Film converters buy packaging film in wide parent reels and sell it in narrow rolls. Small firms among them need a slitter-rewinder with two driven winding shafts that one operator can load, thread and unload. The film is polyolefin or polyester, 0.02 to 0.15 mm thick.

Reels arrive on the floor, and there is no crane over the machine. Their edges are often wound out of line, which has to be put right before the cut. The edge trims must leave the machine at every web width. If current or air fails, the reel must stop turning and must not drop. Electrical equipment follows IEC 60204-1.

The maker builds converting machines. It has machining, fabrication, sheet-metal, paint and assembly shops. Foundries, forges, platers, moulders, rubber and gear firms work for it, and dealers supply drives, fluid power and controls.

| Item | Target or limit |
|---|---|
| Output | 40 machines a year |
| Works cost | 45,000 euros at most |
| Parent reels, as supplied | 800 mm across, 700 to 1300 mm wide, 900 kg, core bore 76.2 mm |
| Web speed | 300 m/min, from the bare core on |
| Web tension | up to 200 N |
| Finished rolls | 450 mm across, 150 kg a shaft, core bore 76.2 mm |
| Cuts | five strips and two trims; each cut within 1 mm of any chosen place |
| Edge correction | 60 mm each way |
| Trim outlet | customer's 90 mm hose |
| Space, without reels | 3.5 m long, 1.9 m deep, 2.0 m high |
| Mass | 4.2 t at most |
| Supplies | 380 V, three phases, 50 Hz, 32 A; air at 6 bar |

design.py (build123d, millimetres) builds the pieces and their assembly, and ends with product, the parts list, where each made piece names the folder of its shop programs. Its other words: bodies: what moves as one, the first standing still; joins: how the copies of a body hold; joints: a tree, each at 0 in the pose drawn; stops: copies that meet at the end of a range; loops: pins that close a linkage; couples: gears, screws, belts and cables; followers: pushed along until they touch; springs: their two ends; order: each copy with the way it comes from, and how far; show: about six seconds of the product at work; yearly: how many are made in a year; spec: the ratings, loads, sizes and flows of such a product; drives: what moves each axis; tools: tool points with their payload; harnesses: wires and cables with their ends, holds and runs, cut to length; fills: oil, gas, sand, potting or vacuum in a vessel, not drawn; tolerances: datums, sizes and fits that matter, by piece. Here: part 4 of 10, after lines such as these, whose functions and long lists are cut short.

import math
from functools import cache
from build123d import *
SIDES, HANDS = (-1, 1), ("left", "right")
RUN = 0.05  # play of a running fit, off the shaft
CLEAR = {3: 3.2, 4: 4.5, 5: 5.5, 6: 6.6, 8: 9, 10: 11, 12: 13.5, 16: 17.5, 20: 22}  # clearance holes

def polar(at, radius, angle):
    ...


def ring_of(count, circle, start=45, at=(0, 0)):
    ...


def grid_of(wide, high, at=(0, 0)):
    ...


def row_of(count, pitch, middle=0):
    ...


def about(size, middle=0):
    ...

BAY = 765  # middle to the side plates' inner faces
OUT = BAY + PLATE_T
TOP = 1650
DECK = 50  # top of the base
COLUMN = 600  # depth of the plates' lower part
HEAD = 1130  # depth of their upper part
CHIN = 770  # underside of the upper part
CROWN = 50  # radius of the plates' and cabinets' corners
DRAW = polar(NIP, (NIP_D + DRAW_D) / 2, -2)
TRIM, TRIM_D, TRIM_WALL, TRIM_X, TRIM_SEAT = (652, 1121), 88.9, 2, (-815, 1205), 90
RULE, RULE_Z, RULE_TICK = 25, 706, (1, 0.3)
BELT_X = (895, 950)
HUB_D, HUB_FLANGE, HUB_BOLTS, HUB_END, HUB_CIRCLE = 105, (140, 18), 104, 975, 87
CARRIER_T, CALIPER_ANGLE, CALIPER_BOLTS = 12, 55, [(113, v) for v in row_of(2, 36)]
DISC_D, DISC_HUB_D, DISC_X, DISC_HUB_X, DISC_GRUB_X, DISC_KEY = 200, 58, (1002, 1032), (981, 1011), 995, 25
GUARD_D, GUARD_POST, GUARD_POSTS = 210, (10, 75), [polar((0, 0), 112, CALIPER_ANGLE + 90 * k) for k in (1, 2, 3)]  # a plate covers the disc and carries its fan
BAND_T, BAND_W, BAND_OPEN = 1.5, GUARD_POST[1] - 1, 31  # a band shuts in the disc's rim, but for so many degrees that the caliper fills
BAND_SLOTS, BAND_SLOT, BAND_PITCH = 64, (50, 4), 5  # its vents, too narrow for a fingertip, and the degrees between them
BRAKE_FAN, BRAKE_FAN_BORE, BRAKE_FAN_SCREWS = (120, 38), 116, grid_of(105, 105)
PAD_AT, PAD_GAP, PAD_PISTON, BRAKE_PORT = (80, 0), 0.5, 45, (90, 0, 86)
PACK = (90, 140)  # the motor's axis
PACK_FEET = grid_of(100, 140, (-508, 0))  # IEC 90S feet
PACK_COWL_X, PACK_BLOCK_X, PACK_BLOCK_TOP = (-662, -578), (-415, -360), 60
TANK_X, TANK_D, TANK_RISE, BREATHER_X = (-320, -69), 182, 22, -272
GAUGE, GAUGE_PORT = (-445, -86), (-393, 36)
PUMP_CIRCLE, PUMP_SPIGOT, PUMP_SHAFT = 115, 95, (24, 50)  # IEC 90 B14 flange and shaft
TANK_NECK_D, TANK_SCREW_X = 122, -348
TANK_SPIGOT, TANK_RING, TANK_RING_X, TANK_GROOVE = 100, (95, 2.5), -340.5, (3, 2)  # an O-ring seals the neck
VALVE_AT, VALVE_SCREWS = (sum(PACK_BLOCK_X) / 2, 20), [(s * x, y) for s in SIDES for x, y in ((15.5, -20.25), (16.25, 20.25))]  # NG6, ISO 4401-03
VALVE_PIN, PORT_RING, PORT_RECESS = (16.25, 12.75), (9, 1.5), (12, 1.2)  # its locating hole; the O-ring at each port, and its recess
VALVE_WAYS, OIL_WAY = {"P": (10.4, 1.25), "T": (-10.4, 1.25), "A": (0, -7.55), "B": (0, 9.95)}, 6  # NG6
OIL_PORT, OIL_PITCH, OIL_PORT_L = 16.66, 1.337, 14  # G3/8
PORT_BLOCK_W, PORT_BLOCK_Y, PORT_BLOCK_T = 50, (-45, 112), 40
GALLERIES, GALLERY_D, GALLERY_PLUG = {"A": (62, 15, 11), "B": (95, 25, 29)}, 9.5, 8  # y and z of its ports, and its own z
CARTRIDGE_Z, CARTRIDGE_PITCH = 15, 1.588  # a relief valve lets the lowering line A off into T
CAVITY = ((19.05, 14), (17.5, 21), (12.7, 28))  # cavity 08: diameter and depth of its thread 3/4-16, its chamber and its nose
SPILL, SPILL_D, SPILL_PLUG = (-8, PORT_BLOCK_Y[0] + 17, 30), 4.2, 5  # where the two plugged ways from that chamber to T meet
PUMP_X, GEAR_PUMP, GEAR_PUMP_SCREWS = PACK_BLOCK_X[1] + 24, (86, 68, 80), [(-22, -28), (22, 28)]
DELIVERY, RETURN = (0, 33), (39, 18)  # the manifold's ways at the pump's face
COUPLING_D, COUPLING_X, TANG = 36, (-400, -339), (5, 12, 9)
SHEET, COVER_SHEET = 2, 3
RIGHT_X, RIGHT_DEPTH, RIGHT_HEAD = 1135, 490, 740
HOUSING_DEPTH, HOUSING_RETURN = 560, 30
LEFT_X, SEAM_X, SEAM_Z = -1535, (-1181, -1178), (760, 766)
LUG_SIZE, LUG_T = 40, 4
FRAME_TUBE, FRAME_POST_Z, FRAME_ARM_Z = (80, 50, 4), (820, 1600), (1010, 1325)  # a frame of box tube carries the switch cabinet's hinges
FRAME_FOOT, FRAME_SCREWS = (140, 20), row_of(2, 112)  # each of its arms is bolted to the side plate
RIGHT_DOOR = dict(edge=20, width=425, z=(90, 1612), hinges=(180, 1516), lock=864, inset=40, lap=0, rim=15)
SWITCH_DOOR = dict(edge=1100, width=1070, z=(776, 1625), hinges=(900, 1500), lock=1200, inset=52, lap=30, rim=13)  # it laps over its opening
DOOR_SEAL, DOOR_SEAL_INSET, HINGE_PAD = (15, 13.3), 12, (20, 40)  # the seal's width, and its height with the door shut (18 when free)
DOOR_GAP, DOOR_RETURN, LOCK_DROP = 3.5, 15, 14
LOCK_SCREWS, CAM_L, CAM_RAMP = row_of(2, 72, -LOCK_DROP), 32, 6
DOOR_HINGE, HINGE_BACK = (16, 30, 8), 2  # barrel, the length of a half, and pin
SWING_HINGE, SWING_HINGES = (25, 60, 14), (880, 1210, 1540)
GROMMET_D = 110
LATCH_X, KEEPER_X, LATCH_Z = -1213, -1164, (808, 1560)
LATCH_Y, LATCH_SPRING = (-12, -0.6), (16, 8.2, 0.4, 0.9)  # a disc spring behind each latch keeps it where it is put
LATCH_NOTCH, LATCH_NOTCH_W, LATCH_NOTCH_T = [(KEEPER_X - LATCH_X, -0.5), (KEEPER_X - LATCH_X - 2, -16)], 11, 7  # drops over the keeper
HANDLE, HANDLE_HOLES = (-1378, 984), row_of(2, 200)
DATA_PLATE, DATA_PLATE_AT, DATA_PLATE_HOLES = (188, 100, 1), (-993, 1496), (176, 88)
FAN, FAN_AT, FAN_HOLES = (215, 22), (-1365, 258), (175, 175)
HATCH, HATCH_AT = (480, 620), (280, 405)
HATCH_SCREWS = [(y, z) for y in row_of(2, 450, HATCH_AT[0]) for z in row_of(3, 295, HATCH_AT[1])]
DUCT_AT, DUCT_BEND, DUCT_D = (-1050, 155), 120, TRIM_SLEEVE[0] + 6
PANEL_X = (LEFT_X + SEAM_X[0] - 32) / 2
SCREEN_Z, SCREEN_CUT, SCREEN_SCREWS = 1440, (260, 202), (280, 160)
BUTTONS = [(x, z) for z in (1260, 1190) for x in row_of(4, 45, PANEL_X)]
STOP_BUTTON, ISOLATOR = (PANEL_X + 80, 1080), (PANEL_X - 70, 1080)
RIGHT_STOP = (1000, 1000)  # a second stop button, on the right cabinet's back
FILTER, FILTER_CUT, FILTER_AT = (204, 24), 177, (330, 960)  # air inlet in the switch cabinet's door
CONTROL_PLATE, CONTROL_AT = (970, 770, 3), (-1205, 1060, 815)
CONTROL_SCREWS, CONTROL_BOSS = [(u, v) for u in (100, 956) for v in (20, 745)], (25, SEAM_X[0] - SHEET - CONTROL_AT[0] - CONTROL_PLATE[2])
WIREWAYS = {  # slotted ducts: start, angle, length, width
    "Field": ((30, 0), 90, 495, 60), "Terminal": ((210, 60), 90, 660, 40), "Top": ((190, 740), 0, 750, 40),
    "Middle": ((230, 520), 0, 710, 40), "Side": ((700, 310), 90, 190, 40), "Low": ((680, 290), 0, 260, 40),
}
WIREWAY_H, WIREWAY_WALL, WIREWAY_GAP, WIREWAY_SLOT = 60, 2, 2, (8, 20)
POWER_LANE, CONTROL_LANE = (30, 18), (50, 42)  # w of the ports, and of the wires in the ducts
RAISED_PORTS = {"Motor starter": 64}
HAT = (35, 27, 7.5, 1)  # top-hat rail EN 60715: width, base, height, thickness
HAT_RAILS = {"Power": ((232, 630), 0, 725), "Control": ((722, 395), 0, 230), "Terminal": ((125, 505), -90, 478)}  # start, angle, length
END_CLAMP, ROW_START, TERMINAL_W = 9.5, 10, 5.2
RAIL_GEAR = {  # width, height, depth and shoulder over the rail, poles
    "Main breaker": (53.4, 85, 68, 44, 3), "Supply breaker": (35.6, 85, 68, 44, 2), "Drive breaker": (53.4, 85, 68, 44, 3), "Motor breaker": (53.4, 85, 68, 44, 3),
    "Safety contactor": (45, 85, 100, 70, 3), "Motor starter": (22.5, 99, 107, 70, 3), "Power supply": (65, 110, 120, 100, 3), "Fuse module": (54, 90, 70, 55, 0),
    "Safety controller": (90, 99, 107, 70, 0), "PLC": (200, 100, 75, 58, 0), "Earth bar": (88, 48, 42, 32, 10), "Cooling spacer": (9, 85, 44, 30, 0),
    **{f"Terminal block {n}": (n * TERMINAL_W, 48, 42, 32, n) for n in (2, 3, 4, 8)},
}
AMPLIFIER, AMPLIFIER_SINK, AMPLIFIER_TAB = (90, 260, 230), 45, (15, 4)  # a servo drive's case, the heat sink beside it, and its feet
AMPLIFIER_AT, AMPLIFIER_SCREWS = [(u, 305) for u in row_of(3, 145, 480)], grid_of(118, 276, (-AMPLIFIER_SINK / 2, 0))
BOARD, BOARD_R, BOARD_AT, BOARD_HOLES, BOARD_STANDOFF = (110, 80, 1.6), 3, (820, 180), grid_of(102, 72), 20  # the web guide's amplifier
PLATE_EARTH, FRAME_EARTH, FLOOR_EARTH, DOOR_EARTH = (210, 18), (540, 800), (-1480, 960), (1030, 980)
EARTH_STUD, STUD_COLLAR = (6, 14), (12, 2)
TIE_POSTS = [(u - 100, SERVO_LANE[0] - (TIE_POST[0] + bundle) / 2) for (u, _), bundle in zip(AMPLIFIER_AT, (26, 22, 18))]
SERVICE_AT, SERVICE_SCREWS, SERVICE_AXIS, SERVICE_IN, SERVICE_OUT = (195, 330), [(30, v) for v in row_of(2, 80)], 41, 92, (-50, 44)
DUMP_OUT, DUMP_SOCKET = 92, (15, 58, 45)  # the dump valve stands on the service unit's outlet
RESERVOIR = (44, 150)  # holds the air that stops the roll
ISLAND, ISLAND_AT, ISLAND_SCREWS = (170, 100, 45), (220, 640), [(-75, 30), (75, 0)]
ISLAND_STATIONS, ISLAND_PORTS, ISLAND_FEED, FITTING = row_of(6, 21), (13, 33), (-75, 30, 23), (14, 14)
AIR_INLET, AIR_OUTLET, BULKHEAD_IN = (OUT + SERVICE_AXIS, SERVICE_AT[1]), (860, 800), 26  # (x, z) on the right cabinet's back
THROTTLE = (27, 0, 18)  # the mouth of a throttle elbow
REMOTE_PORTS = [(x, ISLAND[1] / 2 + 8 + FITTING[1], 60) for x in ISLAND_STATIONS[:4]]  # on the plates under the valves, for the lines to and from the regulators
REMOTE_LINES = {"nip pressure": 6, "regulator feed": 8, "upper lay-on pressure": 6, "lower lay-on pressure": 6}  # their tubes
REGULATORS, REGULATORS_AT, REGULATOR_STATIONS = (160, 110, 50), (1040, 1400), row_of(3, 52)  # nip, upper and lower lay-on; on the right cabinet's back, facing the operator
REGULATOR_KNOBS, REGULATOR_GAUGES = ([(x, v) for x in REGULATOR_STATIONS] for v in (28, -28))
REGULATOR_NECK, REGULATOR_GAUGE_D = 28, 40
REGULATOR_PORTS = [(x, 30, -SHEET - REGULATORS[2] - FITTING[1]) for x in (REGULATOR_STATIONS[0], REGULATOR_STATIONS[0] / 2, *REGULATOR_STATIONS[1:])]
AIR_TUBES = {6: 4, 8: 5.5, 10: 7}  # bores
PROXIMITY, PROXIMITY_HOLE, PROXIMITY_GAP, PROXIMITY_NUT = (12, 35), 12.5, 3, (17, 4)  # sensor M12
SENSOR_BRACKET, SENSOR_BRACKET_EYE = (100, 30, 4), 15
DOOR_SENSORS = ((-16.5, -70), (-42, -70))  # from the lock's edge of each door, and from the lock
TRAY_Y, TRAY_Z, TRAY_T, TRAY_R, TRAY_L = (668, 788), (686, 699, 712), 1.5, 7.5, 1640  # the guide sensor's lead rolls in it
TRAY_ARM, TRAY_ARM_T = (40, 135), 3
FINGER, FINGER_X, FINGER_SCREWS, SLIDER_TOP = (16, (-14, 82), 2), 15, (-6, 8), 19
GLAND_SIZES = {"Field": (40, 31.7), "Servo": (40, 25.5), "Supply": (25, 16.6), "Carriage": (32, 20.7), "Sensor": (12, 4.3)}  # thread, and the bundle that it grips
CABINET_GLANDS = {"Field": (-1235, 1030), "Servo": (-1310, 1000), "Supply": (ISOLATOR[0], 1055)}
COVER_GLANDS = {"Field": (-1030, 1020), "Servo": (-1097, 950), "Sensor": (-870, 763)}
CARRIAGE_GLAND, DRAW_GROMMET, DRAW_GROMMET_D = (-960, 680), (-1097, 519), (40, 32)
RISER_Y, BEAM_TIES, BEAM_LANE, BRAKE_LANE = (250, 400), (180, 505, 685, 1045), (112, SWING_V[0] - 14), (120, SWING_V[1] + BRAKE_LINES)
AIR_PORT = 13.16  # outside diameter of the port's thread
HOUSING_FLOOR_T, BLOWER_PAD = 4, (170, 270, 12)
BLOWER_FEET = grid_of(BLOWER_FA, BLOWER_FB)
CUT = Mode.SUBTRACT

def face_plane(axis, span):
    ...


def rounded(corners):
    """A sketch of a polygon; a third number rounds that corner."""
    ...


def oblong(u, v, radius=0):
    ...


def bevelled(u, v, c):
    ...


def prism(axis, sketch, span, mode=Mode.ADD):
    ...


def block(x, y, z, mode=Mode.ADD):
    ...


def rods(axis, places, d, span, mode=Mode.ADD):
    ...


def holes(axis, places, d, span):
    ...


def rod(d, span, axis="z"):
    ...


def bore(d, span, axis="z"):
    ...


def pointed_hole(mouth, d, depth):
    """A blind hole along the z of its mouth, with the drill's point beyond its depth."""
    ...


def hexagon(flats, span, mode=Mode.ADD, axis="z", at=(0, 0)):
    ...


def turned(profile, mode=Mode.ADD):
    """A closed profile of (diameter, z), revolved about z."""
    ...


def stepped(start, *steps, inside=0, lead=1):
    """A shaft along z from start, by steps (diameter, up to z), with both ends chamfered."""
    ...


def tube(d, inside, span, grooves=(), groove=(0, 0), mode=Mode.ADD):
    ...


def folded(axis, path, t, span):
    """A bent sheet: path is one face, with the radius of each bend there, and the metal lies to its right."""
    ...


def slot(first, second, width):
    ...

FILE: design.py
@cache
def make_guard_band():
    length, width = BAND_SLOT
    with BuildPart() as band:
        tube(GUARD_D, GUARD_D - 2 * BAND_T, (-BAND_W, 0))
        vent = face_plane("x", (GUARD_D / 2 - 5,)) * slot(*[(0, z) for z in about(length - width, -BAND_W / 2)], width)
        cutter = extrude(vent, amount=10, dir=(1, 0, 0), mode=Mode.PRIVATE)
        with Locations([Rot(0, 0, angle) for angle in row_of(BAND_SLOTS, BAND_PITCH, 180)]):
            add(cutter, mode=CUT)
        prism("z", rounded([(0, 0), *[polar((0, 0), GUARD_D, angle) for angle in about(BAND_OPEN)]]), (-BAND_W, 0), CUT)
    return band.part


@cache
def make_brake_fan():
    size, high = BRAKE_FAN
    with BuildPart() as frame:
        prism("z", oblong(about(size), about(size), 6), (0, high))
        bore(BRAKE_FAN_BORE, (0, high - 2))
        for d in row_of(5, 14, BRAKE_FAN_BORE - 28):
            tube(d, d - 11, (high - 2, high), mode=CUT)  # finger guard
        with PolarLocations(0, 2, angular_range=180):
            block(about(size), about(4), (high - 2, high))
        rod(8, (10, high))
        holes("z", BRAKE_FAN_SCREWS, CLEAR[4], (0, high))
    return frame.part


@cache
def make_brake_fan_wheel():
    top = BRAKE_FAN[1] - 2.1
    with BuildPart() as wheel:
        rod(48, (4, top))
        with Locations((0, 0, 18)), PolarLocations(36, 7):
            Box(36, 30, 1.5, rotation=(45, 0, 0))
        bore(8.1, (9.9, top))
    return wheel.part


@cache
def make_brake_caliper():
    near, far = (x - HUB_END - CARRIER_T for x in DISC_X)
    with BuildPart() as caliper:
        prism("z", oblong((66, 124), about(52), 10), (0, far + 9))
        rods("z", [PAD_AT], 50, (0, far + 21))  # air chambers
        block((50, DISC_D / 2 + 3), about(60), (near - 2, far + 2), CUT)
        holes("z", [PAD_AT], PAD_PISTON, (near - PAD_GAP - 10, far + PAD_GAP + 10))
        rods("z", [BRAKE_PORT[:2]], 12, (far + 21, BRAKE_PORT[2]))
        holes("z", [BRAKE_PORT[:2]], 4, (far, BRAKE_PORT[2]))
        holes("z", CALIPER_BOLTS, 8, (0, 16))
    return caliper.part


@cache
def make_brake_piston():
    with BuildPart() as piston:  # with its lining
        stepped(0, (40, 4), (PAD_PISTON - 0.1, 10), lead=0.5)
    return piston.part


# Oil power pack, along x about the motor's axis
@cache
def make_pump_motor():
    start, end = PACK_COWL_X[1], PACK_BLOCK_X[0]
    floor, middle = DECK - PACK[1], sum(x for x, _ in PACK_FEET) / 4
    with BuildPart() as motor:
        rod(170, PACK_COWL_X, "x")  # fan cowl
        fillet(motor.edges().sort_by(Axis.X)[0], 18)
        rod(173, (start - 22, start), "x")  # its seam over the end shield
        for d in (122, 98, 74, 50):  # grille
            bore(d, about(6, PACK_COWL_X[0]), "x")
            rod(d - 12, (PACK_COWL_X[0], PACK_COWL_X[0] + 3), "x")
        with BuildSketch(Plane.YZ.offset(start)):
            Circle(70)
            with PolarLocations(75, 30, 6):
                Rectangle(16, 3.5)
        extrude(amount=end - start - 28)
        rod(132, (end - 28, end - 12), "x")
        rod(130, (end - 12, end), "x")
        rod(PUMP_SPIGOT - RUN, (end, end + 3), "x")
        bore(PUMP_SHAFT[0] + 0.1, (start, end + 3), "x")
        holes("x", ring_of(4, PUMP_CIRCLE), 8, (end - 16, end))
        for x in (start + 22, end - 62):
            rods("x", ring_of(4, 160), 20, (x, x + 20))  # lugs of the end shields
        for s in SIDES:
            block(about(130, middle), (s * 48, s * 86), (floor, floor + 10))
            block(about(70, middle), (s * 44, s * 56), (floor + 5, -48))
        holes("z", PACK_FEET, 10, (floor, floor + 10))
        holes("z", PACK_FEET, 24, (floor + 10, floor + 46))
        prism("z", oblong(about(80, -541), about(84), 8), (66, 108))  # terminal box
        prism("z", oblong(about(88, -541), about(92), 10), (108, 126))
        rods("z", grid_of(68, 72, (-541, 0)), 8, (126, 128.5))  # its lid's screws
        for u, v in ring_of(4, 160):
            hexagon(10, (end - 42, end - 38), axis="x", at=(u, v))  # bolts of the end shield
        rods("y", [(start - 11, 0)], 9, about(178))  # screws of the cowl
        rods("x", [(-18, 92)], 22, (-502, -478))
        rods("y", [(-541, 90)], 18, (42, 50))  # M12 power socket
    return motor.part


@cache
def make_pump_manifold():
    (start, end), middle = PACK_BLOCK_X, VALVE_AT[0]
    with BuildPart() as manifold:
        prism("x", bevelled(about(112), (-66, PACK_BLOCK_TOP), 4), PACK_BLOCK_X)
        rod(TANK_SPIGOT - 2 * TANK_GROOVE[1], (end, PUMP_X), "x")
        for land in zip((end, PUMP_X), about(TANK_GROOVE[0], TANK_RING_X)):
            rod(TANK_SPIGOT - RUN, land, "x")
        bore(PUMP_SPIGOT, (start, start + 4), "x")
        bore(COUPLING_D + 2, (start, PUMP_X), "x")
        holes("x", GEAR_PUMP_SCREWS, 8, (PUMP_X - 20, PUMP_X))
        for way, (y, z) in (("P", DELIVERY), ("T", RETURN)):
            u, v = (a + b for a, b in zip(VALVE_AT, VALVE_WAYS[way]))
            holes("x", [(y, z)], OIL_WAY, (min(u, GAUGE_PORT[0]), PUMP_X))
            holes("y", [(u, z)], OIL_WAY + 2, about(abs(y - v) + OIL_WAY + 2, (y + v) / 2))
            holes("z", [(u, v)], OIL_WAY, (z, PACK_BLOCK_TOP))
        holes("x", ring_of(4, PUMP_CIRCLE), CLEAR[8], PACK_BLOCK_X)
        holes("x", ring_of(4, PUMP_CIRCLE), 14, (end - 12, PUMP_X))
        for s in SIDES:
            holes("y", [(TANK_SCREW_X, 0)], 6, (s * 38, s * TANK_SPIGOT / 2))
        holes("z", [(middle + x, VALVE_AT[1] + y) for x, y in VALVE_SCREWS], 5, (PACK_BLOCK_TOP - 14, PACK_BLOCK_TOP))
        holes("y", [GAUGE_PORT], 10, (-56, -46))
        holes("y", [GAUGE_PORT], 4, (-56, DELIVERY[0]))
        hexagon(26, (-66, -56), axis="y", at=(middle + 6, 0))  # relief valve
        rods("y", [(middle + 6, 0)], 16, (-78, -66))
        hexagon(20, (-63, -56), axis="y", at=(middle + 6, -36))  # check valve
        hexagon(12, (-61, -56), axis="y", at=(middle - 16, -44))
    return manifold.part


@cache
def make_pump_motor_shaft():
    d, end = PUMP_SHAFT[0], PACK_BLOCK_X[0] + PUMP_SHAFT[1]
    with BuildPart() as shaft:
        rod(d, (PACK_COWL_X[1] + 1, end), "x")
        prism("z", slot((end - 38, 0), (end - 9, 0), 8), (0, d / 2 + 3))  # key
    return shaft.part


@cache
def make_pump_coupling():
    d, seat = PUMP_SHAFT[0], (COUPLING_X[0], PACK_BLOCK_X[0] + PUMP_SHAFT[1])
    with BuildPart() as coupling:
        rod(COUPLING_D, COUPLING_X, "x")
        bore(d, seat, "x")
        block(seat, about(8), (0, d / 2 + 3.3), CUT)
        block((COUPLING_X[1] - TANG[2], COUPLING_X[1]), about(TANG[0]), about(COUPLING_D), CUT)
    return coupling.part


@cache
def make_gear_pump():
    end = PUMP_X + GEAR_PUMP[0]
    with BuildPart() as pump:
        prism("x", oblong(about(GEAR_PUMP[1]), about(GEAR_PUMP[2]), 12), (PUMP_X, end))
        rod(COUPLING_D + 2 - RUN, (PUMP_X - 2, PUMP_X), "x")
        rods("x", [(0, -26)], 16, (end, end + 115))
        rods("x", [(0, -26)], 46, (end + 115, end + 165))  # suction strainer
        bore(TANG[1] + 0.1, (PUMP_X - 2, end - 15), "x")
        holes("x", GEAR_PUMP_SCREWS, CLEAR[8], (PUMP_X, end))
        holes("x", [DELIVERY], OIL_WAY, (PUMP_X, PUMP_X + 30))
    return pump.part


@cache
def make_gear_pump_shaft():
    with BuildPart() as shaft:
        rod(TANG[1], (COUPLING_X[1] - TANG[2] + 0.3, PUMP_X + GEAR_PUMP[0] - 15.1), "x")
        for s in SIDES:
            block((COUPLING_X[0], COUPLING_X[1] + 0.5), (s * TANG[0] / 2, s * TANG[1]), about(TANG[1]), CUT)
    return shaft.part


@cache
def make_port_block():
    (front, back), half = PORT_BLOCK_Y, PORT_BLOCK_W / 2
    with BuildPart() as ports:  # shares A and B between the two lift cylinders
        prism("z", oblong(about(PORT_BLOCK_W), (front, back), 2), (0, PORT_BLOCK_T))
        holes("z", VALVE_SCREWS, CLEAR[5], (0, PORT_BLOCK_T))
        holes("z", [VALVE_WAYS[way] for way in "PT"], OIL_WAY, (0, PORT_BLOCK_T))
        holes("z", [VALVE_WAYS[way] for way in "PT"], PORT_RECESS[0], (0, PORT_RECESS[1]))
        holes("z", [VALVE_PIN], 4, (PORT_BLOCK_T - 6, PORT_BLOCK_T))
        for way, (y, z, level) in GALLERIES.items():
            holes("z", [VALVE_WAYS[way]], OIL_WAY, (level, PORT_BLOCK_T))
            holes("y", [(0, level)], GALLERY_D, (VALVE_WAYS[way][1] - OIL_WAY / 2 - 1, back))
            holes("y", [(0, level)], 12, (back - GALLERY_PLUG - 2, back))
            holes("x", [(y, level)], OIL_WAY, about(PORT_BLOCK_W))
            for s in SIDES:
                holes("x", [(y, z)], OIL_PORT, (s * (half - OIL_PORT_L), s * half))
        for d, depth in CAVITY:
            holes("y", [(0, CARTRIDGE_Z)], d, (front, front + depth))
        holes("y", [(0, CARTRIDGE_Z)], SPILL_D, (front, VALVE_WAYS["A"][1]))
        pointed_hole(seat((SPILL[0], front, SPILL[2]), BACK), SPILL_D, VALVE_WAYS["T"][1] - front)
        holes("y", [SPILL[::2]], 5, (front, front + SPILL_PLUG + 2))
        pointed_hole(seat((*SPILL[:2], PORT_BLOCK_T), DOWN), SPILL_D, PORT_BLOCK_T - CARTRIDGE_Z)
        holes("z", [SPILL[:2]], 5, (PORT_BLOCK_T - SPILL_PLUG - 2, PORT_BLOCK_T))
        with Locations(seat((0, VALVE_WAYS["A"][1] - OIL_WAY / 2 - 1, GALLERIES["A"][2]), FRONT)):
            Cone(GALLERY_D / 2, 0, GALLERY_D / 2 * math.tan(math.radians(20)), align=(Align.CENTER, Align.CENTER, Align.MIN), mode=CUT)  # the gallery's drill point
    return ports.part


@cache
def make_oil_tank():
    (start, end), radius = TANK_X, TANK_D / 2
    with BuildPart() as tank:
        rod(TANK_D, TANK_X, "x")
        fillet(tank.edges().filter_by(GeomType.CIRCLE), 12)
        rod(TANK_D + 3, about(5, start + 98), "x")  # seam
        rod(TANK_D + 2, about(3, end - 16), "x")  # weld of the end cap
        rods("z", [(BREATHER_X, 0)], 32, (0, radius + 12))
        hexagon(17, (0, radius + 14), at=(end - 28, 0))  # return plug
        hexagon(19, (DECK - PACK[1] - TANK_RISE + 2, 0), at=(end - 34, 0))  # drain plug
        rods("x", [(0, -TANK_RISE)], TANK_NECK_D, (PACK_BLOCK_X[1], start))  # neck
        holes("x", [(0, -TANK_RISE)], TANK_SPIGOT, (PACK_BLOCK_X[1], start + 6))
        holes("y", [(TANK_SCREW_X, -TANK_RISE)], CLEAR[6], about(TANK_D))
        bore(TANK_D - 5, (start + 6, end - 6), "x")
        holes("z", [(BREATHER_X, 0)], 20, (0, radius + 12))
        prism("x", oblong(about(36), about(116, 15), 5), (end, end + 14))  # level gauge
        prism("x", slot((0, -17), (0, 47), 14), (end + 10, end + 14), CUT)
        for z in about(96, 15):
            hexagon(14, (end + 14, end + 19), axis="x", at=(0, z))
    return tank.part


@cache
def make_tank_breather():
    with BuildPart() as cap:
        stepped(-10, (20, 0), (42, 20), lead=2)
        holes("z", ring_of(12, 44), 5, (0, 20))
    return cap.part


@cache
def make_lowering_relief_valve():
    (thread_d, _), (_, chamber), (nose_d, nose) = CAVITY
    with BuildPart() as valve:  # cartridge 08
        stepped(0.5 - nose, (nose_d - RUN, -11), (thread_d, 8), (16, 38), lead=0.5)
        hexagon(22, (0, 8))
        bore(OIL_WAY, (-nose, -chamber))
        holes("x", [(0, -15)], 4, about(thread_d))
    return valve.part

@cache
def make_lift_valve_stack():
    with BuildPart() as stack:  # NG6 throttle and pilot check under a 4/3 valve
        block(about(45), (-52, 70), (PORT_BLOCK_T, 78))
        block(about(46), (-36, 36), (78, 122))
        rods("y", [(0, 100)], 42, about(190))  # solenoids
        for s in SIDES:
            block(about(28), about(30, s * 62), (118, 140))
        hexagon(17, (-70, -52), axis="y", at=(0, 59))
        holes("z", VALVE_SCREWS, CLEAR[5], (0, 122))
        holes("z", VALVE_SCREWS, 9.5, (110, 122))
        holes("z", VALVE_WAYS.values(), OIL_WAY, (PORT_BLOCK_T, 100))
        holes("z", VALVE_WAYS.values(), PORT_RECESS[0], (PORT_BLOCK_T, PORT_BLOCK_T + PORT_RECESS[1]))
    return stack.part


@cache
def make_gauge_pipe():
    (x, y), (port, z) = GAUGE, GAUGE_PORT
    with BuildPart() as pipe:
        rods("y", [GAUGE_PORT], 10, (y, -48))
        block(about(15, port), about(15, y), about(15, z))
        rods("x", [(y, z)], 10, (x, port))
        hexagon(15, (port - 24, port - 12), axis="x", at=(y, z))
        block(about(15, x), about(15, y), (z - 7, 58))
        rods("z", [GAUGE], 10, (58, 66))
    return pipe.part


@cache
def make_gauge_cock():
    with BuildPart() as cock:
        prism("z", oblong(about(24), about(24), 4), (0, 52))
        rods("x", [(0, 30)], 12, (-40, 0))
        rods("x", [(0, 30)], 26, (-66, -36))
        bore(10, (0, 10))
        bore(10, (42, 52))
    return cock.part


@cache
def make_pressure_gauge():
    with BuildPart() as gauge:
        rods("y", [(0, 50)], 66, about(30))
        fillet(gauge.edges().filter_by(GeomType.CIRCLE), 3)
        holes("y", [(0, 50)], 56, (-15, -13))
        hexagon(14, (0, 20))
        rod(10, (-8, 0))
    return gauge.part


# Cabinets
def sheet_span(face, t=SHEET):
    """The thickness of a wall whose outside lies at x = face."""
    return face, face - math.copysign(t, face)


def door_frame(door, inset, radius):
    """An outline so far inside a door's own; y runs from its hinge edge."""
    return oblong((inset, door["width"] - inset), (door["z"][0] + inset, door["z"][1] - inset), radius)


def door_opening(door, s):
    return Pos(door["edge"] - door["width"] * (s < 0), 0) * door_frame(door, door["lap"], 2)


def gland_holes(axis, places, span):
    for name, at in places.items():
        holes(axis, [at], GLAND_SIZES[name][0] + 0.5, span)


@cache
def make_cabinet_lug():
    with BuildPart() as lug:
        block(about(LUG_SIZE), about(LUG_SIZE), (0, LUG_T))
        bore(CLEAR[8], (0, LUG_T))
    return lug.part


@cache
def make_right_cabinet_hood():
    with BuildPart() as hood:
        folded("x", [(0, DECK), (0, TOP, CROWN), (RIGHT_HEAD, TOP)], SHEET, (OUT, RIGHT_X - SHEET))
    return hood.part


@cache
def make_right_cabinet_back():
    with BuildPart() as back:
        folded("x", [(RIGHT_HEAD, TOP - SHEET), (RIGHT_HEAD, CHIN, 2 * SHEET), (RIGHT_DEPTH, CHIN, SHEET), (RIGHT_DEPTH, DECK)], SHEET, (OUT, RIGHT_X - SHEET))
        holes("y", [RIGHT_STOP, AIR_INLET, AIR_OUTLET], 22.5, (0, RIGHT_HEAD))
        for d, places in ((REGULATOR_NECK + 0.5, REGULATOR_KNOBS), (REGULATOR_GAUGE_D + 1, REGULATOR_GAUGES)):
            holes("y", [(REGULATORS_AT[0] + x, REGULATORS_AT[1] - v) for x, v in places], d, (0, RIGHT_HEAD))
    return back.part


@cache
def make_right_cabinet_wall():
    with BuildPart() as wall:
        prism("x", rounded([(0, DECK), (RIGHT_DEPTH, DECK), (RIGHT_DEPTH, CHIN, SHEET), (RIGHT_HEAD, CHIN, 2 * SHEET), (RIGHT_HEAD, TOP), (0, TOP, CROWN)]), sheet_span(RIGHT_X))
        prism("x", door_opening(RIGHT_DOOR, 1), sheet_span(RIGHT_X), CUT)
        holes("x", [TRIM], GROMMET_D, sheet_span(RIGHT_X))
    return wall.part


def door_leaf(door):
    """A pan with its outside on x = 0; y runs from DOOR_GAP outside its hinge edge."""
    near, far, bend = DOOR_GAP, door["width"] - DOOR_GAP, 2 * SHEET
    low, high, lock = door["z"][0] + DOOR_GAP, door["z"][1] - DOOR_GAP, door["width"] - door["inset"]
    with BuildPart() as leaf:
        folded("z", [(-door["rim"], far), (0, far, bend), (0, near, bend), (-door["rim"], near)], SHEET, (low + bend + 1, high - bend - 1))
        folded("y", [(-door["rim"], high), (0, high, bend), (0, low, bend), (-door["rim"], low)], SHEET, (near + bend + 1, far - bend - 1))
        prism("x", slot((lock, door["lock"]), (lock, door["lock"] - CAM_L + 1), 22.5), (-SHEET, 0), CUT)
        holes("x", [(lock, door["lock"] + z) for z in LOCK_SCREWS], 4, (-SHEET, 0))
        if door is SWITCH_DOOR:
            block((-SHEET, 0), about(FILTER_CUT, FILTER_AT[0]), about(FILTER_CUT, FILTER_AT[1]), CUT)
    return leaf.part


@cache
def make_right_door():
    return door_leaf(RIGHT_DOOR)


@cache
def make_switch_cabinet_door():
    return door_leaf(SWITCH_DOOR)


@cache
def make_door_seal():
    wide, span = DOOR_SEAL[0], (-SHEET - DOOR_SEAL[1], -SHEET)
    with BuildPart() as seal:  # the shut door squeezes it against the wall
        prism("x", door_frame(SWITCH_DOOR, DOOR_SEAL_INSET, wide + 5), span)
        prism("x", door_frame(SWITCH_DOOR, DOOR_SEAL_INSET + wide, 5), span, CUT)
    return seal.part


@cache
def make_hinge_pad():
    wide, long = HINGE_PAD
    with BuildPart() as pad:
        block((-DOOR_RETURN, 0), (-wide - 2, -2), about(long, -DOOR_HINGE[1] / 2))
    return pad.part


@cache
def make_door_stop():
    back = -DOOR_RETURN - SHEET
    with BuildPart() as stop:
        folded("z", [(back, -27), (back, 5, 2 * SHEET), (-SHEET, 5)], SHEET, about(200))
        holes("x", DOOR_SENSORS[:1], PROXIMITY_HOLE, (back, 0))
    return stop.part


@cache
def make_hinge_pin_half(d, length, pin):
    with BuildPart() as half:
        stepped(-length, (d, 0), (pin - RUN, 2 * length / 3), lead=1.5)
        block((-d / 2, -3), (-d, -2), (2 - length, -1))
    return half.part


@cache
def make_hinge_socket_half(d, length, pin):
    with BuildPart() as half:
        stepped(0, (d - 0.4, length), lead=1.5)
        block((-d / 2, -3), (3, d + 4), (1, length - 2))
        bore(pin, (0, 2 * length / 3 + 2))
    return half.part


@cache
def make_door_lock_body():
    with BuildPart() as body:
        prism("x", oblong(about(28), about(88, -LOCK_DROP), 8), (0, 6))
        rod(22, (-16, 0), "x")
        bore(12.1, (-16, 6), "x")
        holes("x", [(0, z) for z in LOCK_SCREWS], CLEAR[4], (0, 6))
        holes("x", [(0, z) for z in LOCK_SCREWS], 8.5, (3, 6))
    return body.part


@cache
def make_door_lock_barrel():
    face = -DOOR_RETURN - SHEET
    with BuildPart() as barrel:
        rod(12, (face, 6), "x")
        prism("x", slot((0, 0), (CAM_L, 0), 18), (face - 3, face))  # cam
        block((face - 3, face), (12, CAM_L + 9), (-9, 3), CUT)
        prism("y", rounded([(face, 3), (face - CAM_RAMP, -9), (face - CAM_RAMP - 3, -9), (face - 3, 3)]), (12, CAM_L + 5))  # its bent edge draws the door in
        block((6, 12), about(2), about(8))
        rods("y", [(20, 0)], 22, about(2))  # the key's bow
        holes("y", [(25, 0)], 5, about(2))
    return barrel.part


@cache
def make_motor_housing_shell():
    top, span = SEAM_Z[0], (SEAM_Z[0] - SHEET, SEAM_Z[0])
    with BuildPart() as shell:
        folded("x", [(0, DECK), (0, top, 2 * SHEET), (HOUSING_DEPTH, top, 2 * SHEET), (HOUSING_DEPTH, top - HOUSING_RETURN)], SHEET, (LEFT_X + COVER_SHEET, -OUT))
        prism("z", oblong((-BELT_X[0] - 35, -BAY), about(140, DRAW[0]), 10), span, CUT)  # for the belt
        holes("z", [DUCT_AT], DUCT_D + 15, span)
        holes("z", [DRAW_GROMMET], DRAW_GROMMET_D[0], span)
        prism("z", oblong((-OUT - 70, -BAY), about(80, RISER_Y[0]), 10), span, CUT)  # for the cables
    return shell.part


@cache
def make_motor_housing_back():
    with BuildPart() as back:
        block((LEFT_X + COVER_SHEET, -OUT), (HOUSING_DEPTH - SHEET, HOUSING_DEPTH), (DECK, SEAM_Z[0] - HOUSING_RETURN))
        gland_holes("y", {"Carriage": CARRIAGE_GLAND}, (0, HOUSING_DEPTH))
    return back.part


@cache
def make_motor_housing_floor():
    with BuildPart() as floor:
        block((LEFT_X + COVER_SHEET, -OUT), (SHEET, HOUSING_DEPTH - SHEET), (0, HOUSING_FLOOR_T))
    return floor.part


@cache
def make_blower_pad():
    wide, long, thick = BLOWER_PAD
    with BuildPart() as pad:
        prism("z", oblong(about(wide), about(long), 8), (-thick, 0))
        holes("z", BLOWER_FEET, 8, (-thick, 0))
    return pad.part


@cache
def make_motor_housing_wall():
    span = sheet_span(LEFT_X, COVER_SHEET)
    with BuildPart() as wall:
        prism("x", rounded([(0, DECK), (HOUSING_DEPTH, DECK), (HOUSING_DEPTH, SEAM_Z[0], 2 * SHEET), (0, SEAM_Z[0], 2 * SHEET)]), span)
        prism("x", oblong(about(HATCH[0] - 60, HATCH_AT[0]), about(HATCH[1] - 60, HATCH_AT[1]), 15), span, CUT)
        holes("x", HATCH_SCREWS, 5, span)
    return wall.part


@cache
def make_motor_housing_hatch():
    with BuildPart() as hatch:
        prism("x", oblong(about(HATCH[0], HATCH_AT[0]), about(HATCH[1], HATCH_AT[1]), 10), (-SHEET, 0))
        holes("x", HATCH_SCREWS, CLEAR[5], (-SHEET, 0))
        with BuildSketch(Plane.YZ):  # air for the blower
            with Locations(HATCH_AT):
                with GridLocations(130, 25, 3, 14):
                    SlotOverall(110, 6)
        extrude(amount=-SHEET, mode=CUT)
    return hatch.part


@cache
def make_drive_cover():
    with BuildPart() as cover:
        folded("x", [(0, SEAM_Z[1]), (0, TOP, CROWN), (HEAD, TOP, CROWN), (HEAD, CHIN, CROWN), (HOUSING_DEPTH, CHIN)], COVER_SHEET, (SEAM_X[1], -OUT))
        holes("y", grid_of(*DATA_PLATE_HOLES, DATA_PLATE_AT), 4, (0, COVER_SHEET))
        holes("y", [(KEEPER_X, z) for z in LATCH_Z], CLEAR[6], (0, COVER_SHEET))
        gland_holes("z", COVER_GLANDS, (CHIN, CHIN + COVER_SHEET))
    return cover.part


@cache
def make_cover_post():
    with BuildPart() as post:  # stiffens the cover's edge for the shut cabinet
        block((0, 40), (0, 8), (SEAM_Z[1] + 74, TOP - 120))
    return post.part


def frame_tube(span):
    wide, deep, wall = FRAME_TUBE
    with BuildPart() as member:
        prism("z", oblong(about(wide), about(deep), 1.5 * wall), span)
        prism("z", oblong(about(wide - 2 * wall), about(deep - 2 * wall), wall / 2), span, CUT)
    return member.part


@cache
def make_hinge_frame_post():
    return frame_tube(FRAME_POST_Z)


@cache
def make_hinge_frame_arm():
    return frame_tube((FRAME_FOOT[1], -SEAM_X[1] - FRAME_TUBE[0] - OUT))


@cache
def make_hinge_frame_foot():
    long, thick = FRAME_FOOT
    with BuildPart() as foot:
        block(about(long), about(FRAME_TUBE[1]), (0, thick))
        holes("z", [(x, 0) for x in FRAME_SCREWS], CLEAR[12], (0, thick))
    return foot.part


@cache
def make_swing_stop():
    nose = -SWING_HINGE[0] / 2
    with BuildPart() as stop:  # the switch cabinet meets it when swung out square
        prism("z", rounded([(14, 0), (70, 0), (20, 58, 6), (nose, 58, 3), (nose, 32, 3), (14, 22, 6)]), about(10))
    return stop.part


@cache
def make_data_plate():
    wide, high, thick = DATA_PLATE
    with BuildPart() as plate:
        prism("y", oblong(about(wide), about(high), 3), (-thick, 0))
        holes("y", grid_of(*DATA_PLATE_HOLES), CLEAR[4], (-thick, 0))
    return plate.part


@cache
def make_switch_cabinet_hood():
    front, back, top = (0, SHEET), (HEAD - SHEET, HEAD), (TOP - SHEET, TOP)
    with BuildPart() as hood:
        folded("x", [(0, SEAM_Z[1]), (0, TOP, CROWN), (HEAD, TOP, CROWN), (HEAD, SEAM_Z[1])], SHEET, (LEFT_X + SHEET, SEAM_X[0] - SHEET))
        holes("y", [(HANDLE[0] + x, HANDLE[1]) for x in HANDLE_HOLES], CLEAR[8], front)
        holes("y", [(LATCH_X, z) for z in LATCH_Z], 6.2, front)
        holes("z", [FAN_AT], 160, top)
        holes("z", grid_of(*FAN_HOLES, FAN_AT), CLEAR[5], top)
        block(about(SCREEN_CUT[0], PANEL_X), back, about(SCREEN_CUT[1], SCREEN_Z), CUT)
        holes("y", [*BUTTONS, STOP_BUTTON, ISOLATOR], 22.5, back)  # 22 hole
        holes("y", grid_of(*SCREEN_SCREWS, (PANEL_X, SCREEN_Z)), CLEAR[4], back)
    return hood.part


@cache
def make_hinge_post():
    with BuildPart() as post:  # takes the hinges and the swing stop
        block((SEAM_X[0] - SHEET - 30, SEAM_X[0] - SHEET), (HEAD - SHEET - 12, HEAD - SHEET), (SEAM_Z[1] + SHEET, TOP - CROWN))
    return post.part


def switch_cabinet_outline():
    return rounded([(0, SEAM_Z[1]), (HEAD, SEAM_Z[1]), (HEAD, TOP, CROWN), (0, TOP, CROWN)])


@cache
def make_switch_cabinet_wall():
    with BuildPart() as wall:
        prism("x", switch_cabinet_outline(), sheet_span(LEFT_X))
        prism("x", door_opening(SWITCH_DOOR, -1), sheet_span(LEFT_X), CUT)
    return wall.part


@cache
def make_switch_cabinet_back():
    with BuildPart() as back:
        prism("x", switch_cabinet_outline(), (SEAM_X[0] - SHEET, SEAM_X[0]))
    return back.part


@cache
def make_switch_cabinet_floor():
    with BuildPart() as floor:
        block((LEFT_X + SHEET, SEAM_X[0] - SHEET), (SHEET, HEAD - SHEET), (0, SHEET))
        gland_holes("z", CABINET_GLANDS, (0, SHEET))
    return floor.part


@cache
def make_cabinet_handle():
    left, right = HANDLE_HOLES
    with BuildPart() as handle:
        folded("z", [(right + 12, 0), (right + 12, -46, 34), (left - 12, -46, 34), (left - 12, 0)], 20, about(28))
        fillet([e for e in handle.edges() if abs(e.center().Z) > 13 and e.center().Y < -1], 7)
        holes("y", [(x, 0) for x in HANDLE_HOLES], 8, (-16, 0))
    return handle.part


@cache
def make_cabinet_latch():
    reach = KEEPER_X - LATCH_X
    with BuildPart() as latch:
        prism("y", rounded([(-16, -15, 5), (reach + 12, -13, 5), (reach + 12, 13, 5), (-16, 15, 5)]), LATCH_Y)
        bore(8, LATCH_Y, "y")
        prism("y", slot(*LATCH_NOTCH, LATCH_NOTCH_W), (-LATCH_NOTCH_T, 0), CUT)
    return latch.part


@cache
def make_latch_spring():
    outside, inside, thick, high = LATCH_SPRING
    with BuildPart() as spring:
        turned([(outside, 0), (outside, thick), (inside, high), (inside, high - thick)])
    return spring.part


@cache
def make_roof_fan():
    size, high = FAN
    with BuildPart() as fan:
        prism("z", oblong(about(size), about(size), 6), (0, high))
        fillet(fan.edges().group_by(Axis.Z)[-1], 3)
        with PolarLocations(size / 2, 4):
            with Locations(*[(0, v, high / 2 + 1) for v in row_of(16, 12)]):
                Box(16, 7, 12, mode=CUT)
        rod(158, (-55, 0))
        holes("z", grid_of(*FAN_HOLES), 5, (0, 12))
    return fan.part


# Operator's panel
@cache
def make_touch_panel():
    wide, high = SCREEN_CUT
    with BuildPart() as panel:
        prism("y", oblong(about(wide + 36), about(high + 16), 6), (0, 7))
        block(about(wide - 1), (-40, 0), about(high - 1))
        block(about(222), (6, 7), about(130), CUT)
        holes("y", grid_of(*SCREEN_SCREWS), 4, (0, 5))
    return panel.part


@cache
def make_push_button():
    with BuildPart() as button:  # 22 device
        stepped(-45, (20, -14), (22, 0), (29, 9), (22, 12))
    return button.part


@cache
def make_emergency_stop():
    with BuildPart() as button:  # 22 device
        stepped(-45, (20, -14), (22, 0), (30, 12), (20, 20), (40, 34), lead=3)
    return button.part


@cache
def make_main_switch():
    with BuildPart() as switch:  # 22 device
        stepped(-45, (20, -14), (22, 0), (60, 14))
        prism("z", oblong(about(12), about(56), 4), (14, 34))
    return switch.part


@cache
def make_switch_block():
    with BuildPart() as contacts:
        prism("z", oblong(about(66), about(66), 4), (-105, -45))
        tube(34, 20, (-45, -27))
        holes("x", [(0, -36)], 5, (0, 17))
    return contacts.part


# Controls
def along(line, *reaches):
    return [polar(line[0], reach, line[1]) for reach in reaches]


def fixings(line):
    """Where a rail or duct is screwed down, from its start."""
    count = 2 + line[2] // 600
    return row_of(count, (line[2] - 80) / (count - 1), line[2] / 2)


def line_screws(lines):
    return [at for line in lines.values() for at in along(line, *fixings(line))]


def control_threads():
    drives = [(u + x, v + y) for u, v in AMPLIFIER_AT for x, y in AMPLIFIER_SCREWS]
    return {3: [(BOARD_AT[0] + x, BOARD_AT[1] + y) for x, y in BOARD_HOLES], 5: line_screws(HAT_RAILS) + line_screws(WIREWAYS) + drives, 6: [PLATE_EARTH, *TIE_POSTS]}


@cache
def make_control_plate():
    wide, high, thick = CONTROL_PLATE
    with BuildPart() as plate:
        prism("z", oblong((0, wide), (0, high), 6), (-thick, 0))
        holes("z", CONTROL_SCREWS, CLEAR[8], (-thick, 0))
        for d, places in control_threads().items():
            holes("z", places, d, (-thick, 0))
    return plate.part


@cache
def make_control_boss():
    with BuildPart() as boss:
        stepped(0, CONTROL_BOSS, inside=8)
    return boss.part


@cache
def make_hat_rail(name):
    wide, base, high, t = HAT
    half = [(base / 2, 0), (base / 2, high - t), (wide / 2, high - t), (wide / 2, high), (base / 2 - t, high), (base / 2 - t, t)]
    with BuildPart() as rail:
        prism("x", rounded([*half, *[(-y, z) for y, z in half[::-1]]]), (0, HAT_RAILS[name][2]))
        holes("z", [(x, 0) for x in fixings(HAT_RAILS[name])], CLEAR[5], (0, t))
    return rail.part


def rail_foot(width, height, depth):
    """A case whose lips take the flanges of a top-hat rail."""
    wide, _, high, t = HAT
    block(about(width), about(height), (2, high + depth))
    block(about(width), about(wide - 3), (0, high), CUT)
    block(about(width), about(wide + 0.2), (high - t - 0.2, high), CUT)


@cache
def make_rail_device(name):
    width, height, depth, shoulder, poles = RAIL_GEAR[name]
    front, pitch = HAT[2] + depth, width / max(poles, 1)
    with BuildPart() as case:
        rail_foot(width, height, shoulder)
        prism("x", bevelled(about(0.53 * height), (HAT[2] + shoulder - 2, front), 1.5), about(width))
        for s in SIDES:
            mouth = (s * (height / 2 - 8), s * height / 2)
            if poles:
                holes("y", [(x, RAISED_PORTS.get(name, POWER_LANE[0])) for x in row_of(poles, pitch)], min(7, pitch - 1.7), mouth)
                holes("z", [(x, s * (height / 2 - 6)) for x in row_of(poles, pitch)], min(7, pitch - 1.7), (shoulder + 3, front))  # clamping screws
            if shoulder > CONTROL_LANE[0]:
                block(about(width - 2), mouth, about(2.5, CONTROL_LANE[0]), CUT)  # control terminals
        if name.endswith("breaker"):
            block(about(width - 6), (2, 9), (front, front + 8))  # lever
        else:
            block(about(width - 4), about(0.3 * height), (front - 0.6, front), CUT)
    return case.part


@cache
def make_end_clamp():
    with BuildPart() as clamp:
        rail_foot(END_CLAMP, 46, 28)
        bore(5, (HAT[2] + 22, HAT[2] + 28))
    return clamp.part


@cache
def make_wireway(name):
    *_, length, width = WIREWAYS[name]
    half = [(width / 2 - y, WIREWAY_H - z) for y, z in ((0, WIREWAY_H), (0, 5), (0.6, 5), (0.6, 2), (0, 2), (0, 0), (WIREWAY_WALL, 0), (WIREWAY_WALL, WIREWAY_H - WIREWAY_WALL))]
    with BuildPart() as duct:
        prism("x", rounded([*half, *[(-y, z) for y, z in half[::-1]]]), (WIREWAY_GAP, length - WIREWAY_GAP))  # the lid snaps into its grooves
        holes("z", [(x, 0) for x in fixings(WIREWAYS[name])], CLEAR[5], (0, WIREWAY_WALL))
        for s in SIDES:
            prism("y", Sketch([oblong(span, (6, WIREWAY_H)).face() for span in wireway_slots(name, s)]), (0, s * width), CUT)
    return duct.part


@cache
def make_wireway_lid(name):
    *_, length, width = WIREWAYS[name]
    half = [(width / 2 + y, z) for y, z in ((0, 0), (0, -2), (-0.5, -2), (0, -4.5), (1.2, -4.5), (1.2, 1.5))]
    with BuildPart() as lid:
        prism("x", rounded([*half, *[(-y, z) for y, z in half[::-1]]]), (WIREWAY_GAP, length - WIREWAY_GAP))
    return lid.part


@cache
def make_servo_drive():
    (wide, high, deep), (tab, thick) = AMPLIFIER, AMPLIFIER_TAB
    sink = (-wide / 2 - AMPLIFIER_SINK, -wide / 2)
    with BuildPart() as case:
        block((sink[0], wide / 2), about(high + 2 * tab), (0, thick))
        block(about(wide), about(high), (0, deep))
        for z in row_of(14, 14, deep / 2):
            block(sink, about(high), about(3, z))
        block(about(50), (85, 110), (deep - 1, deep), CUT)  # display
        holes("z", AMPLIFIER_SCREWS, 6, (0, thick))
    return case.part


@cache
def make_guide_board():
    wide, high, thick = BOARD
    with BuildPart() as board:
        prism("z", oblong(about(wide), about(high), BOARD_R), (0, thick))
        holes("z", BOARD_HOLES, CLEAR[3], (0, thick))
    return board.part


@cache
def make_standoff(d, flats, length):
    with BuildPart() as standoff:
        hexagon(flats, (0, length))
        rod(d, (-2 * d, 0))
        bore(d, (length - 3 * d, length))
    return standoff.part


@cache
def make_earth_stud():
    with BuildPart() as stud:
        stepped(0, STUD_COLLAR, EARTH_STUD, lead=0.5)
    return stud.part


@cache
def make_door_filter():
    size, high = FILTER
    with BuildPart() as grille:
        block((0, high), about(size), about(size))
        chamfer(grille.edges().group_by(Axis.X)[-1], 9)
        block((-18, 0), about(FILTER_CUT - 0.4), about(FILTER_CUT - 0.4))
        for s in SIDES:
            prism("z", rounded([(-SHEET, s * (FILTER_CUT / 2 - 1)), (-SHEET, s * (FILTER_CUT / 2 + 0.6)), (-14, s * (FILTER_CUT / 2 - 1))]), about(60))  # catches
        block((-18, high / 2), about(FILTER_CUT - 4), about(FILTER_CUT - 4), CUT)
        for z in row_of(12, 12):
            block((0, high), about(150), about(6, z), CUT)  # louvres
    return grille.part


# Air circuit
@cache
def make_service_unit():
    axis, (outlet, top) = [(0, SERVICE_AXIS)], SERVICE_OUT
    with BuildPart() as unit:
        block(about(16, SERVICE_SCREWS[0][0]), about(96), (0, 4))  # wall bracket
        block(about(6, SERVICE_SCREWS[0][0]), about(50), (0, SERVICE_AXIS))
        prism("x", oblong(about(46), about(46, SERVICE_AXIS), 6), about(140))  # hand valve, filter regulator and outlet block
        rods("y", axis, 44, (-115, 30))  # bowl
        rods("y", axis, 36, (30, 84))  # knob
        rods("y", [(52, SERVICE_AXIS)], 30, (0, 48))  # the hand valve's lockable knob
        rod(40, (SERVICE_AXIS, SERVICE_AXIS + 48))  # gauge
        rods("x", axis, 19, (0, SERVICE_IN))
        rods("y", [(outlet, SERVICE_AXIS)], 24, (0, top))
        holes("y", [(outlet, SERVICE_AXIS)], OIL_PORT, (top - OIL_PORT_L, top))
        holes("x", axis, 8, (outlet - 6, SERVICE_IN))
        holes("y", [(outlet, SERVICE_AXIS)], AIR_TUBES[10], (-5, top))
        holes("z", SERVICE_SCREWS, CLEAR[6], (0, 4))
    return unit.part


@cache
def make_dump_valve():
    with BuildPart() as valve:
        rod(OIL_PORT, (-11, 0), "y")
        hexagon(22, (0, 8), axis="y")
        prism("y", oblong(about(42), about(42), 6), (8, 76))
        block(about(2 * DUMP_SOCKET[0]), about(30, DUMP_SOCKET[1]), (0, 60))  # solenoid and pressure switch
        rods("x", [(30, 0)], 20, (-55, 0))  # silencer
        rod(19, (76, DUMP_OUT), "y")
        bore(AIR_TUBES[10], (-11, DUMP_OUT), "y")
    return valve.part


@cache
def make_brake_reservoir():
    d, length = RESERVOIR
    with BuildPart() as vessel:
        stepped(-8, (AIR_PORT, 0), (17, 14), (d, 14 + length), lead=1.5)
        hexagon(19, (0, 7))
        bore(d - 3, (17, 11 + length))
        bore(6, (-8, 17))
    return vessel.part


def island_outlets():
    """Two for each cylinder, then the two brakes'; those for the left side look down."""
    stations = [(ISLAND_STATIONS[4], -1), *[(x, 1) for x in ISLAND_STATIONS[:4]], (ISLAND_STATIONS[5], -1)]
    return [(x, s * (ISLAND[1] / 2 + FITTING[1]), z) for x, s in stations for z in ISLAND_PORTS]


@cache
def make_valve_island():
    (wide, high, deep), (feed_x, feed_y, feed_z) = ISLAND, ISLAND_FEED
    with BuildPart() as island:
        block(about(wide), about(high), (0, deep))
        for x, tall in zip(ISLAND_STATIONS, (62, 62, 62, 62, 62, 80)):  # valves on their supply plates, and the brakes' proportional valve
            prism("x", bevelled(about(high + 16), (deep - 3, deep + tall), 3), about(19, x))
        for x, y, z in [*island_outlets(), (feed_x, -high / 2 - FITTING[1], feed_z)]:
            rods("y", [(x, z)], FITTING[0], (0, y))
            holes("y", [(x, z)], 8, (0.7 * y, y))
        for (x, y, z), d in zip(REMOTE_PORTS, REMOTE_LINES.values()):
            rods("y", [(x, z)], FITTING[0], (0, y))
            holes("y", [(x, z)], d, (y - FITTING[1], y))
        rods("x", [(feed_y, feed_z)], FITTING[0], (0, wide / 2 + FITTING[1]))  # on to the fill coupler
        holes("x", [(feed_y, feed_z)], 8, (wide / 2, wide / 2 + FITTING[1]))
        rods("x", [(0, feed_z)], 20, (-wide / 2 - 40, 0))  # silencer
        holes("y", [(ISLAND_STATIONS[-1], feed_z)], AIR_PORT, (high / 2 - 10, high / 2))  # for the brakes' reservoir
        holes("z", ISLAND_SCREWS, CLEAR[6], (0, deep))
    return island.part


@cache
def make_regulator_block():
    wide, high, deep = REGULATORS
    with BuildPart() as regulators:
        prism("z", oblong(about(wide), about(high), 5), (-SHEET - deep, -SHEET))
        rods("z", REGULATOR_KNOBS, REGULATOR_NECK, (-SHEET, 9))
        rods("z", REGULATOR_KNOBS, REGULATOR_NECK - 2, (9, 38))
        holes("z", [p for at in REGULATOR_KNOBS for p in ring_of(8, REGULATOR_NECK, at=at)], 5, (16, 38))  # flutes of the knobs
        rods("z", REGULATOR_GAUGES, REGULATOR_GAUGE_D, (-SHEET, 14))
        holes("z", REGULATOR_GAUGES, REGULATOR_GAUGE_D - 4, (12, 14))
        for (x, y, z), d in zip(REGULATOR_PORTS, REMOTE_LINES.values()):
            rods("z", [(x, y)], FITTING[0], (z, -deep))
            holes("z", [(x, y)], d, (z, z + FITTING[1]))
    return regulators.part


@cache
def make_throttle_elbow():
    reach, _, high = THROTTLE
    with BuildPart() as elbow:
        stepped(-7, (AIR_PORT, 0), (17, 27), (10, 38))
        hexagon(17.5, (0, 6))
        rods("x", [(0, high)], 15, (0, reach))
        holes("x", [(0, high)], 8, (0, reach))
        bore(5, (-7, high))
    return elbow.part


@cache
def make_air_inlet():
    with BuildPart() as inlet:
        stepped(-BULKHEAD_IN, (19, -14), (22, 0), (27, 6), (20, 32))
        rods("x", [(0, 21)], 16, (0, 20))
        rods("x", [(0, 21)], 12, (0, 42))  # nipple, DN 7.2
        holes("x", [(0, 21)], 7.5, (-5, 42))
        bore(AIR_TUBES[10], (-BULKHEAD_IN, 26))
    return inlet.part


@cache
def make_fill_coupler():
    with BuildPart() as coupler:
        stepped(-BULKHEAD_IN, (19, -14), (22, 0), (27, 6), (22, 20), (26, 42), inside=8)
        bore(12, (20, 42))  # socket, DN 7.2
    return coupler.part


# Sensors and cable ways
@cache
def make_proximity_switch():
    d, length = PROXIMITY
    with BuildPart() as switch:
        stepped(-length, (d, 0), lead=0.6)
    return switch.part


@cache
def make_thin_nut(d, flats, high):
    with BuildPart() as nut:
        hexagon(flats, (0, high))
        bore(d, (0, high))
    return nut.part


@cache
def make_sensor_bracket():
    length, wide, thick = SENSOR_BRACKET
    with BuildPart() as bracket:
        block((-SENSOR_BRACKET_EYE, length - SENSOR_BRACKET_EYE), about(wide), (-thick, 0))
        bore(PROXIMITY_HOLE, (-thick, 0))
    return bracket.part


@cache
def make_lead_tray():
    (front, back), (floor, lip, wall) = TRAY_Y, TRAY_Z
    with BuildPart() as tray:
        folded("x", [(back, wall), (back, floor, TRAY_R), (front, floor, TRAY_R), (front, lip)], TRAY_T, about(TRAY_L))
    return tray.part


def make_tray_arm():
    (wide, reach), face, under = TRAY_ARM, COLUMN + RULE, TRAY_Z[0] - TRAY_ARM_T
    with BuildPart() as arm:
        folded("x", [(face + reach, under), (face, under, 2 * TRAY_ARM_T), (face, RULE_Z + 12)], TRAY_ARM_T, about(wide))
        holes("y", [(0, RULE_Z)], CLEAR[8], (face, face + TRAY_ARM_T))
    return arm.part


@cache
def make_lead_finger():
    wide, reach, thick = FINGER
    with BuildPart() as finger:
        prism("z", oblong(about(wide), reach, 4), (0, thick))
        holes("z", [(0, y) for y in (*FINGER_SCREWS, *row_of(2, 9, reach[1] - 11))], CLEAR[4], (0, thick))  # the far two take a cable tie
    return finger.part


def gland_flats(size):
    return round(1.25 * size)


@cache
def make_gland(name):
    size, grip = GLAND_SIZES[name]
    with BuildPart() as gland:
        stepped(-12, (size, 12), (gland_flats(size) - 1, 16 + size // 2), inside=grip, lead=1.5)
        hexagon(gland_flats(size), (0, 5))
        bore(size - 4, (-12, 12))
    return gland.part


def make_gland_nut(size):
    return make_thin_nut(size, gland_flats(size), 6)
